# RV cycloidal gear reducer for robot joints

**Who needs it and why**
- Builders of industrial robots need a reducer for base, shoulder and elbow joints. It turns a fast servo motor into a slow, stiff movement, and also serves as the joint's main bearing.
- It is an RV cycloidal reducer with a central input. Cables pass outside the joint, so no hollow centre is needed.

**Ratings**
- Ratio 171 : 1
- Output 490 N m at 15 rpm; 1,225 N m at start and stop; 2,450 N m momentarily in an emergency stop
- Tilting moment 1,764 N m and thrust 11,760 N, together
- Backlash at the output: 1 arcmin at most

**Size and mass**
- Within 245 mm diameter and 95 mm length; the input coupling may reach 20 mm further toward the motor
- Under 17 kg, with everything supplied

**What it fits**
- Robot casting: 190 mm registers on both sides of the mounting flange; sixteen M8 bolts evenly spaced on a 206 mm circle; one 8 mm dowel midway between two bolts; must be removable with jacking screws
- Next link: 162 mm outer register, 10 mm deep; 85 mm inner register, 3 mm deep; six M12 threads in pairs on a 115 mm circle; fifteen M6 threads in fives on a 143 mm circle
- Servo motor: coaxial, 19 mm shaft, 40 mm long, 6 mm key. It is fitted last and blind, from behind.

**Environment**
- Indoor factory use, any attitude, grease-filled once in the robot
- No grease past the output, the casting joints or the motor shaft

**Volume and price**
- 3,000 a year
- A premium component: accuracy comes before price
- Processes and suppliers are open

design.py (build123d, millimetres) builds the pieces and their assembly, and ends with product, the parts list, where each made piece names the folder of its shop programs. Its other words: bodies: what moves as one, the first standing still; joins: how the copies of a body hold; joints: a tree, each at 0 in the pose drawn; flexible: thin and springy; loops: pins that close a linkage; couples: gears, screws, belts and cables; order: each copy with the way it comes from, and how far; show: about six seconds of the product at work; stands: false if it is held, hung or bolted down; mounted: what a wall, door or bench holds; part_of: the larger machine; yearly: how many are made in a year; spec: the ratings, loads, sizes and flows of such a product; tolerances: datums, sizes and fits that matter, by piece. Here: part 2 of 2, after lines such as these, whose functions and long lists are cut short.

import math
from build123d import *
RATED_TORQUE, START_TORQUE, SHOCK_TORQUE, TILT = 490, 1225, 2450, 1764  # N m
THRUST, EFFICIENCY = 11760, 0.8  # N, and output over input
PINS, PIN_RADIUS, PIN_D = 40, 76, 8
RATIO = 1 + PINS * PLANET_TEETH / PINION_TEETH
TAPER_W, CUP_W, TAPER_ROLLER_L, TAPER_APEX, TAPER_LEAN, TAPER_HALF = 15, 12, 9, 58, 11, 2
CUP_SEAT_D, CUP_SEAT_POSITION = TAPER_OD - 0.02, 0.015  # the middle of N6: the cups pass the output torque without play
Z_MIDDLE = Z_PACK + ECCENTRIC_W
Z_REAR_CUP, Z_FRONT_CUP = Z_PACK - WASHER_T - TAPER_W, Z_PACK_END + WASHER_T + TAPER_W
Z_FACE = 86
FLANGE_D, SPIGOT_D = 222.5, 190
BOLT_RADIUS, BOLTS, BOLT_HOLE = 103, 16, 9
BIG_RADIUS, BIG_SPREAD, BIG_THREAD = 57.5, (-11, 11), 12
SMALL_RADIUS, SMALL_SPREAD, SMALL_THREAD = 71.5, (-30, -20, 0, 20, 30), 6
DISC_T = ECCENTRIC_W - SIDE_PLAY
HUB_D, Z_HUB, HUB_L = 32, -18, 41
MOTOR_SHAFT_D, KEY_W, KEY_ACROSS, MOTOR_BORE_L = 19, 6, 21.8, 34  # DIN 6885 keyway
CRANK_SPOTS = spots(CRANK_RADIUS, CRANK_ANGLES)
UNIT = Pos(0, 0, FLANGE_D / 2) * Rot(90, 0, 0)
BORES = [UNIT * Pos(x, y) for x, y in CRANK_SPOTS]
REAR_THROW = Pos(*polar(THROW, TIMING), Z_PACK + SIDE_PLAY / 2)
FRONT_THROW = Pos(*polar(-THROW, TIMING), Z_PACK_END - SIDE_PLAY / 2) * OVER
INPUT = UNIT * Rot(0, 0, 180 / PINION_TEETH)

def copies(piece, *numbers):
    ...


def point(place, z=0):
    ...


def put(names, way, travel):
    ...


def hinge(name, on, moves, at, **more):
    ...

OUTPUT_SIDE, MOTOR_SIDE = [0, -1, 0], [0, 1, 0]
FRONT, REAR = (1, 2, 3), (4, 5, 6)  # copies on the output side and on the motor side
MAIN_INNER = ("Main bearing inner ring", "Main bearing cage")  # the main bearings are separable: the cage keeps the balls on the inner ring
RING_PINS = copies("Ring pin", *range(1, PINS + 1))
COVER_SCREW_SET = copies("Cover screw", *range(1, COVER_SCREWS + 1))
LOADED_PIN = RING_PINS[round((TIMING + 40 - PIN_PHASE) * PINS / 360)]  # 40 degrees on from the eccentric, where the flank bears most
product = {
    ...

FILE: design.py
    "joints": [
        hinge("input", "housing", "input", point(UNIT, Z_HUB + MOTOR_BORE_L / 2), hosted=True),
        hinge("output", "housing", "carrier", point(UNIT, Z_MIDDLE)),
        *[hinge(f"crank {n}", "carrier", f"crank {n}", point(bore, Z_MIDDLE)) for n, bore in zip(FRONT, BORES)],
        hinge("rear disc", "crank 1", "rear disc", point(BORES[0] * REAR_THROW, DISC_T / 2)),
        hinge("front disc", "crank 1", "front disc", point(BORES[0] * FRONT_THROW, DISC_T / 2)),
    ],
    "loops": [{"between": [body, f"crank {n}"], "at": point(BORES[n - 1] * throw, DISC_T / 2), "axis": OUTPUT_SIDE}
              for body, throw in (("rear disc", REAR_THROW), ("front disc", FRONT_THROW)) for n in (2, 3)],
    "couples": [
        # The cranks ride on the carrier: 171 turns of the input are 170 in the carrier, and 170 x 16 / 68 = 40 of each crank.
        *[{"follows": f"crank {n}", "drive": "input", "ratio": -PINS / RATIO, "between": [f"Planet gear-{n}", "Input gear-1"]} for n in FRONT],
        # Each orbit moves the discs, and the carrier with them, back by one pin.
        {"follows": "output", "drive": "crank 1", "ratio": -1 / PINS, "between": ["Cycloid disc-1", LOADED_PIN]},
    ],
    "order": [
        {"put": ["Output carrier-1"]},
        put([f"{part}-1" for part in MAIN_INNER], MOTOR_SIDE, 45),
        # Each main bearing ring is pressed home by itself, so that no pressing force crosses the balls.
        {"group": "housing", "steps": [{"put": ["Pin housing-1"]}, put(["Main bearing outer ring-1"], OUTPUT_SIDE, 35), put(["Lip seal-1"], OUTPUT_SIDE, 15)]},
        put(["@housing"], MOTOR_SIDE, 60),
        {"group": "disc pack", "steps": [
            {"put": ["Cycloid disc-1"]},
            put(copies("Eccentric roller set", *REAR), OUTPUT_SIDE, 15),
            put(copies("Crankshaft", *FRONT), OUTPUT_SIDE, 35),
            put(copies("Eccentric roller set", *FRONT), OUTPUT_SIDE, 55),
            put(["Cycloid disc-2"], OUTPUT_SIDE, 55),  # dimple up, the first disc's being down
            put(copies("Thrust washer", *FRONT), OUTPUT_SIDE, 45),
            put(copies("Crank bearing cone", *FRONT), OUTPUT_SIDE, 45),
            put(copies("Thrust washer", *REAR), MOTOR_SIDE, 20),
            put(copies("Crank bearing cone", *REAR), MOTOR_SIDE, 20),
        ]},
        put(copies("Bore circlip", *FRONT), OUTPUT_SIDE, 25),
        put(copies("Shim", *FRONT), MOTOR_SIDE, 60),
        put(copies("Crank bearing cup", *FRONT), MOTOR_SIDE, 60),
        put(["@disc pack"], MOTOR_SIDE, 85),
        put(RING_PINS, MOTOR_SIDE, 45),  # all of the gauged grade
        put(["Main bearing outer ring-2"], MOTOR_SIDE, 20),  # a ring anvil under the housing's flange takes the force
        {"group": "hold flange", "steps": [{"put": ["Hold flange-1"]}, put(["Preload spacer-1"], OUTPUT_SIDE, 20), put([f"{part}-2" for part in MAIN_INNER], OUTPUT_SIDE, 20)]},
        put(["@hold flange"], MOTOR_SIDE, 25),
        put(copies("Locating pin", *FRONT), MOTOR_SIDE, 40),
        put(copies("Carrier screw", *FRONT, *REAR), MOTOR_SIDE, 45),
        put(copies("Crank bearing cup", *REAR), MOTOR_SIDE, 20),
        put(copies("Shim", *REAR), MOTOR_SIDE, 10),
        put(copies("Bore circlip", *REAR), MOTOR_SIDE, 10),
        {"group": "motor cover", "steps": [{"put": ["Motor cover-1"]}, put(["Motor seal-1"], MOTOR_SIDE, 10)]},
        put(["@motor cover"], MOTOR_SIDE, 20),  # on a bead of flange sealant
        put(COVER_SCREW_SET, MOTOR_SIDE, 15),
        put(copies("Shaft circlip", *REAR), OUTPUT_SIDE, 15),
        put(copies("Planet gear", *FRONT), OUTPUT_SIDE, 15),
        put(copies("Shaft circlip", *FRONT), OUTPUT_SIDE, 10),
        put(["Housing O-ring-1"], MOTOR_SIDE, 15),
        put(["Output O-ring-1"], OUTPUT_SIDE, 15),
        # The set screw is tightened on the motor's shaft, and the gear comes in with the motor, turning into mesh
        {"group": "input", "steps": [{"put": ["Input gear-1"]}, put(["Set screw-1"], list(INPUT.y_axis.direction), 10)]},
        put(["@input"], MOTOR_SIDE, 95),
    ],
    "show": [
        {"move": {"input": 360 * RATIO / PINS}, "seconds": 2, "steady": True},
        {"move": {"input": 100 * RATIO}, "seconds": 4},
    ],
    "tolerances": {
        **{piece: {"features": [{"at": [x, y, z], "d": CUP_SEAT_D, "size": "JS6", "position": CUP_SEAT_POSITION} for x, y in CRANK_SPOTS]}
           for piece, z in (("Output carrier", Z_FRONT_CUP - CUP_W / 2), ("Hold flange", Z_REAR_CUP + CUP_W / 2))},
        "together": [["Output carrier", "Hold flange"]],
    },
    "spec": {
        "size": [FLANGE_D, None, FLANGE_D],
        "grams": 15500,
        "work": [{"drive": "input", "by": "motor", "out": "output", "travel": 360 / RATIO, "newtons": RATED_TORQUE * 1000, "rated": RATED_TORQUE * 1000 / RATIO / EFFICIENCY}],
        "loads": [
            *[{"joint": "output", "newton_metres": torque} for torque in (START_TORQUE, SHOCK_TORQUE)],
            # The full thrust, so far off the axis that it gives the full tilting moment
            {"on": "Output carrier-1", "newtons": THRUST, "way": MOTOR_SIDE, "at": point(UNIT * Pos(Y=-1000 * TILT / THRUST), Z_FACE)},
        ],
        "mates": [["Pin housing-1", f"PCD {2 * BOLT_RADIUS}"], ["Output carrier-1", f"PCD {2 * BIG_RADIUS:g}"], ["Output carrier-1", f"PCD {2 * SMALL_RADIUS:g}"]],
    },
}
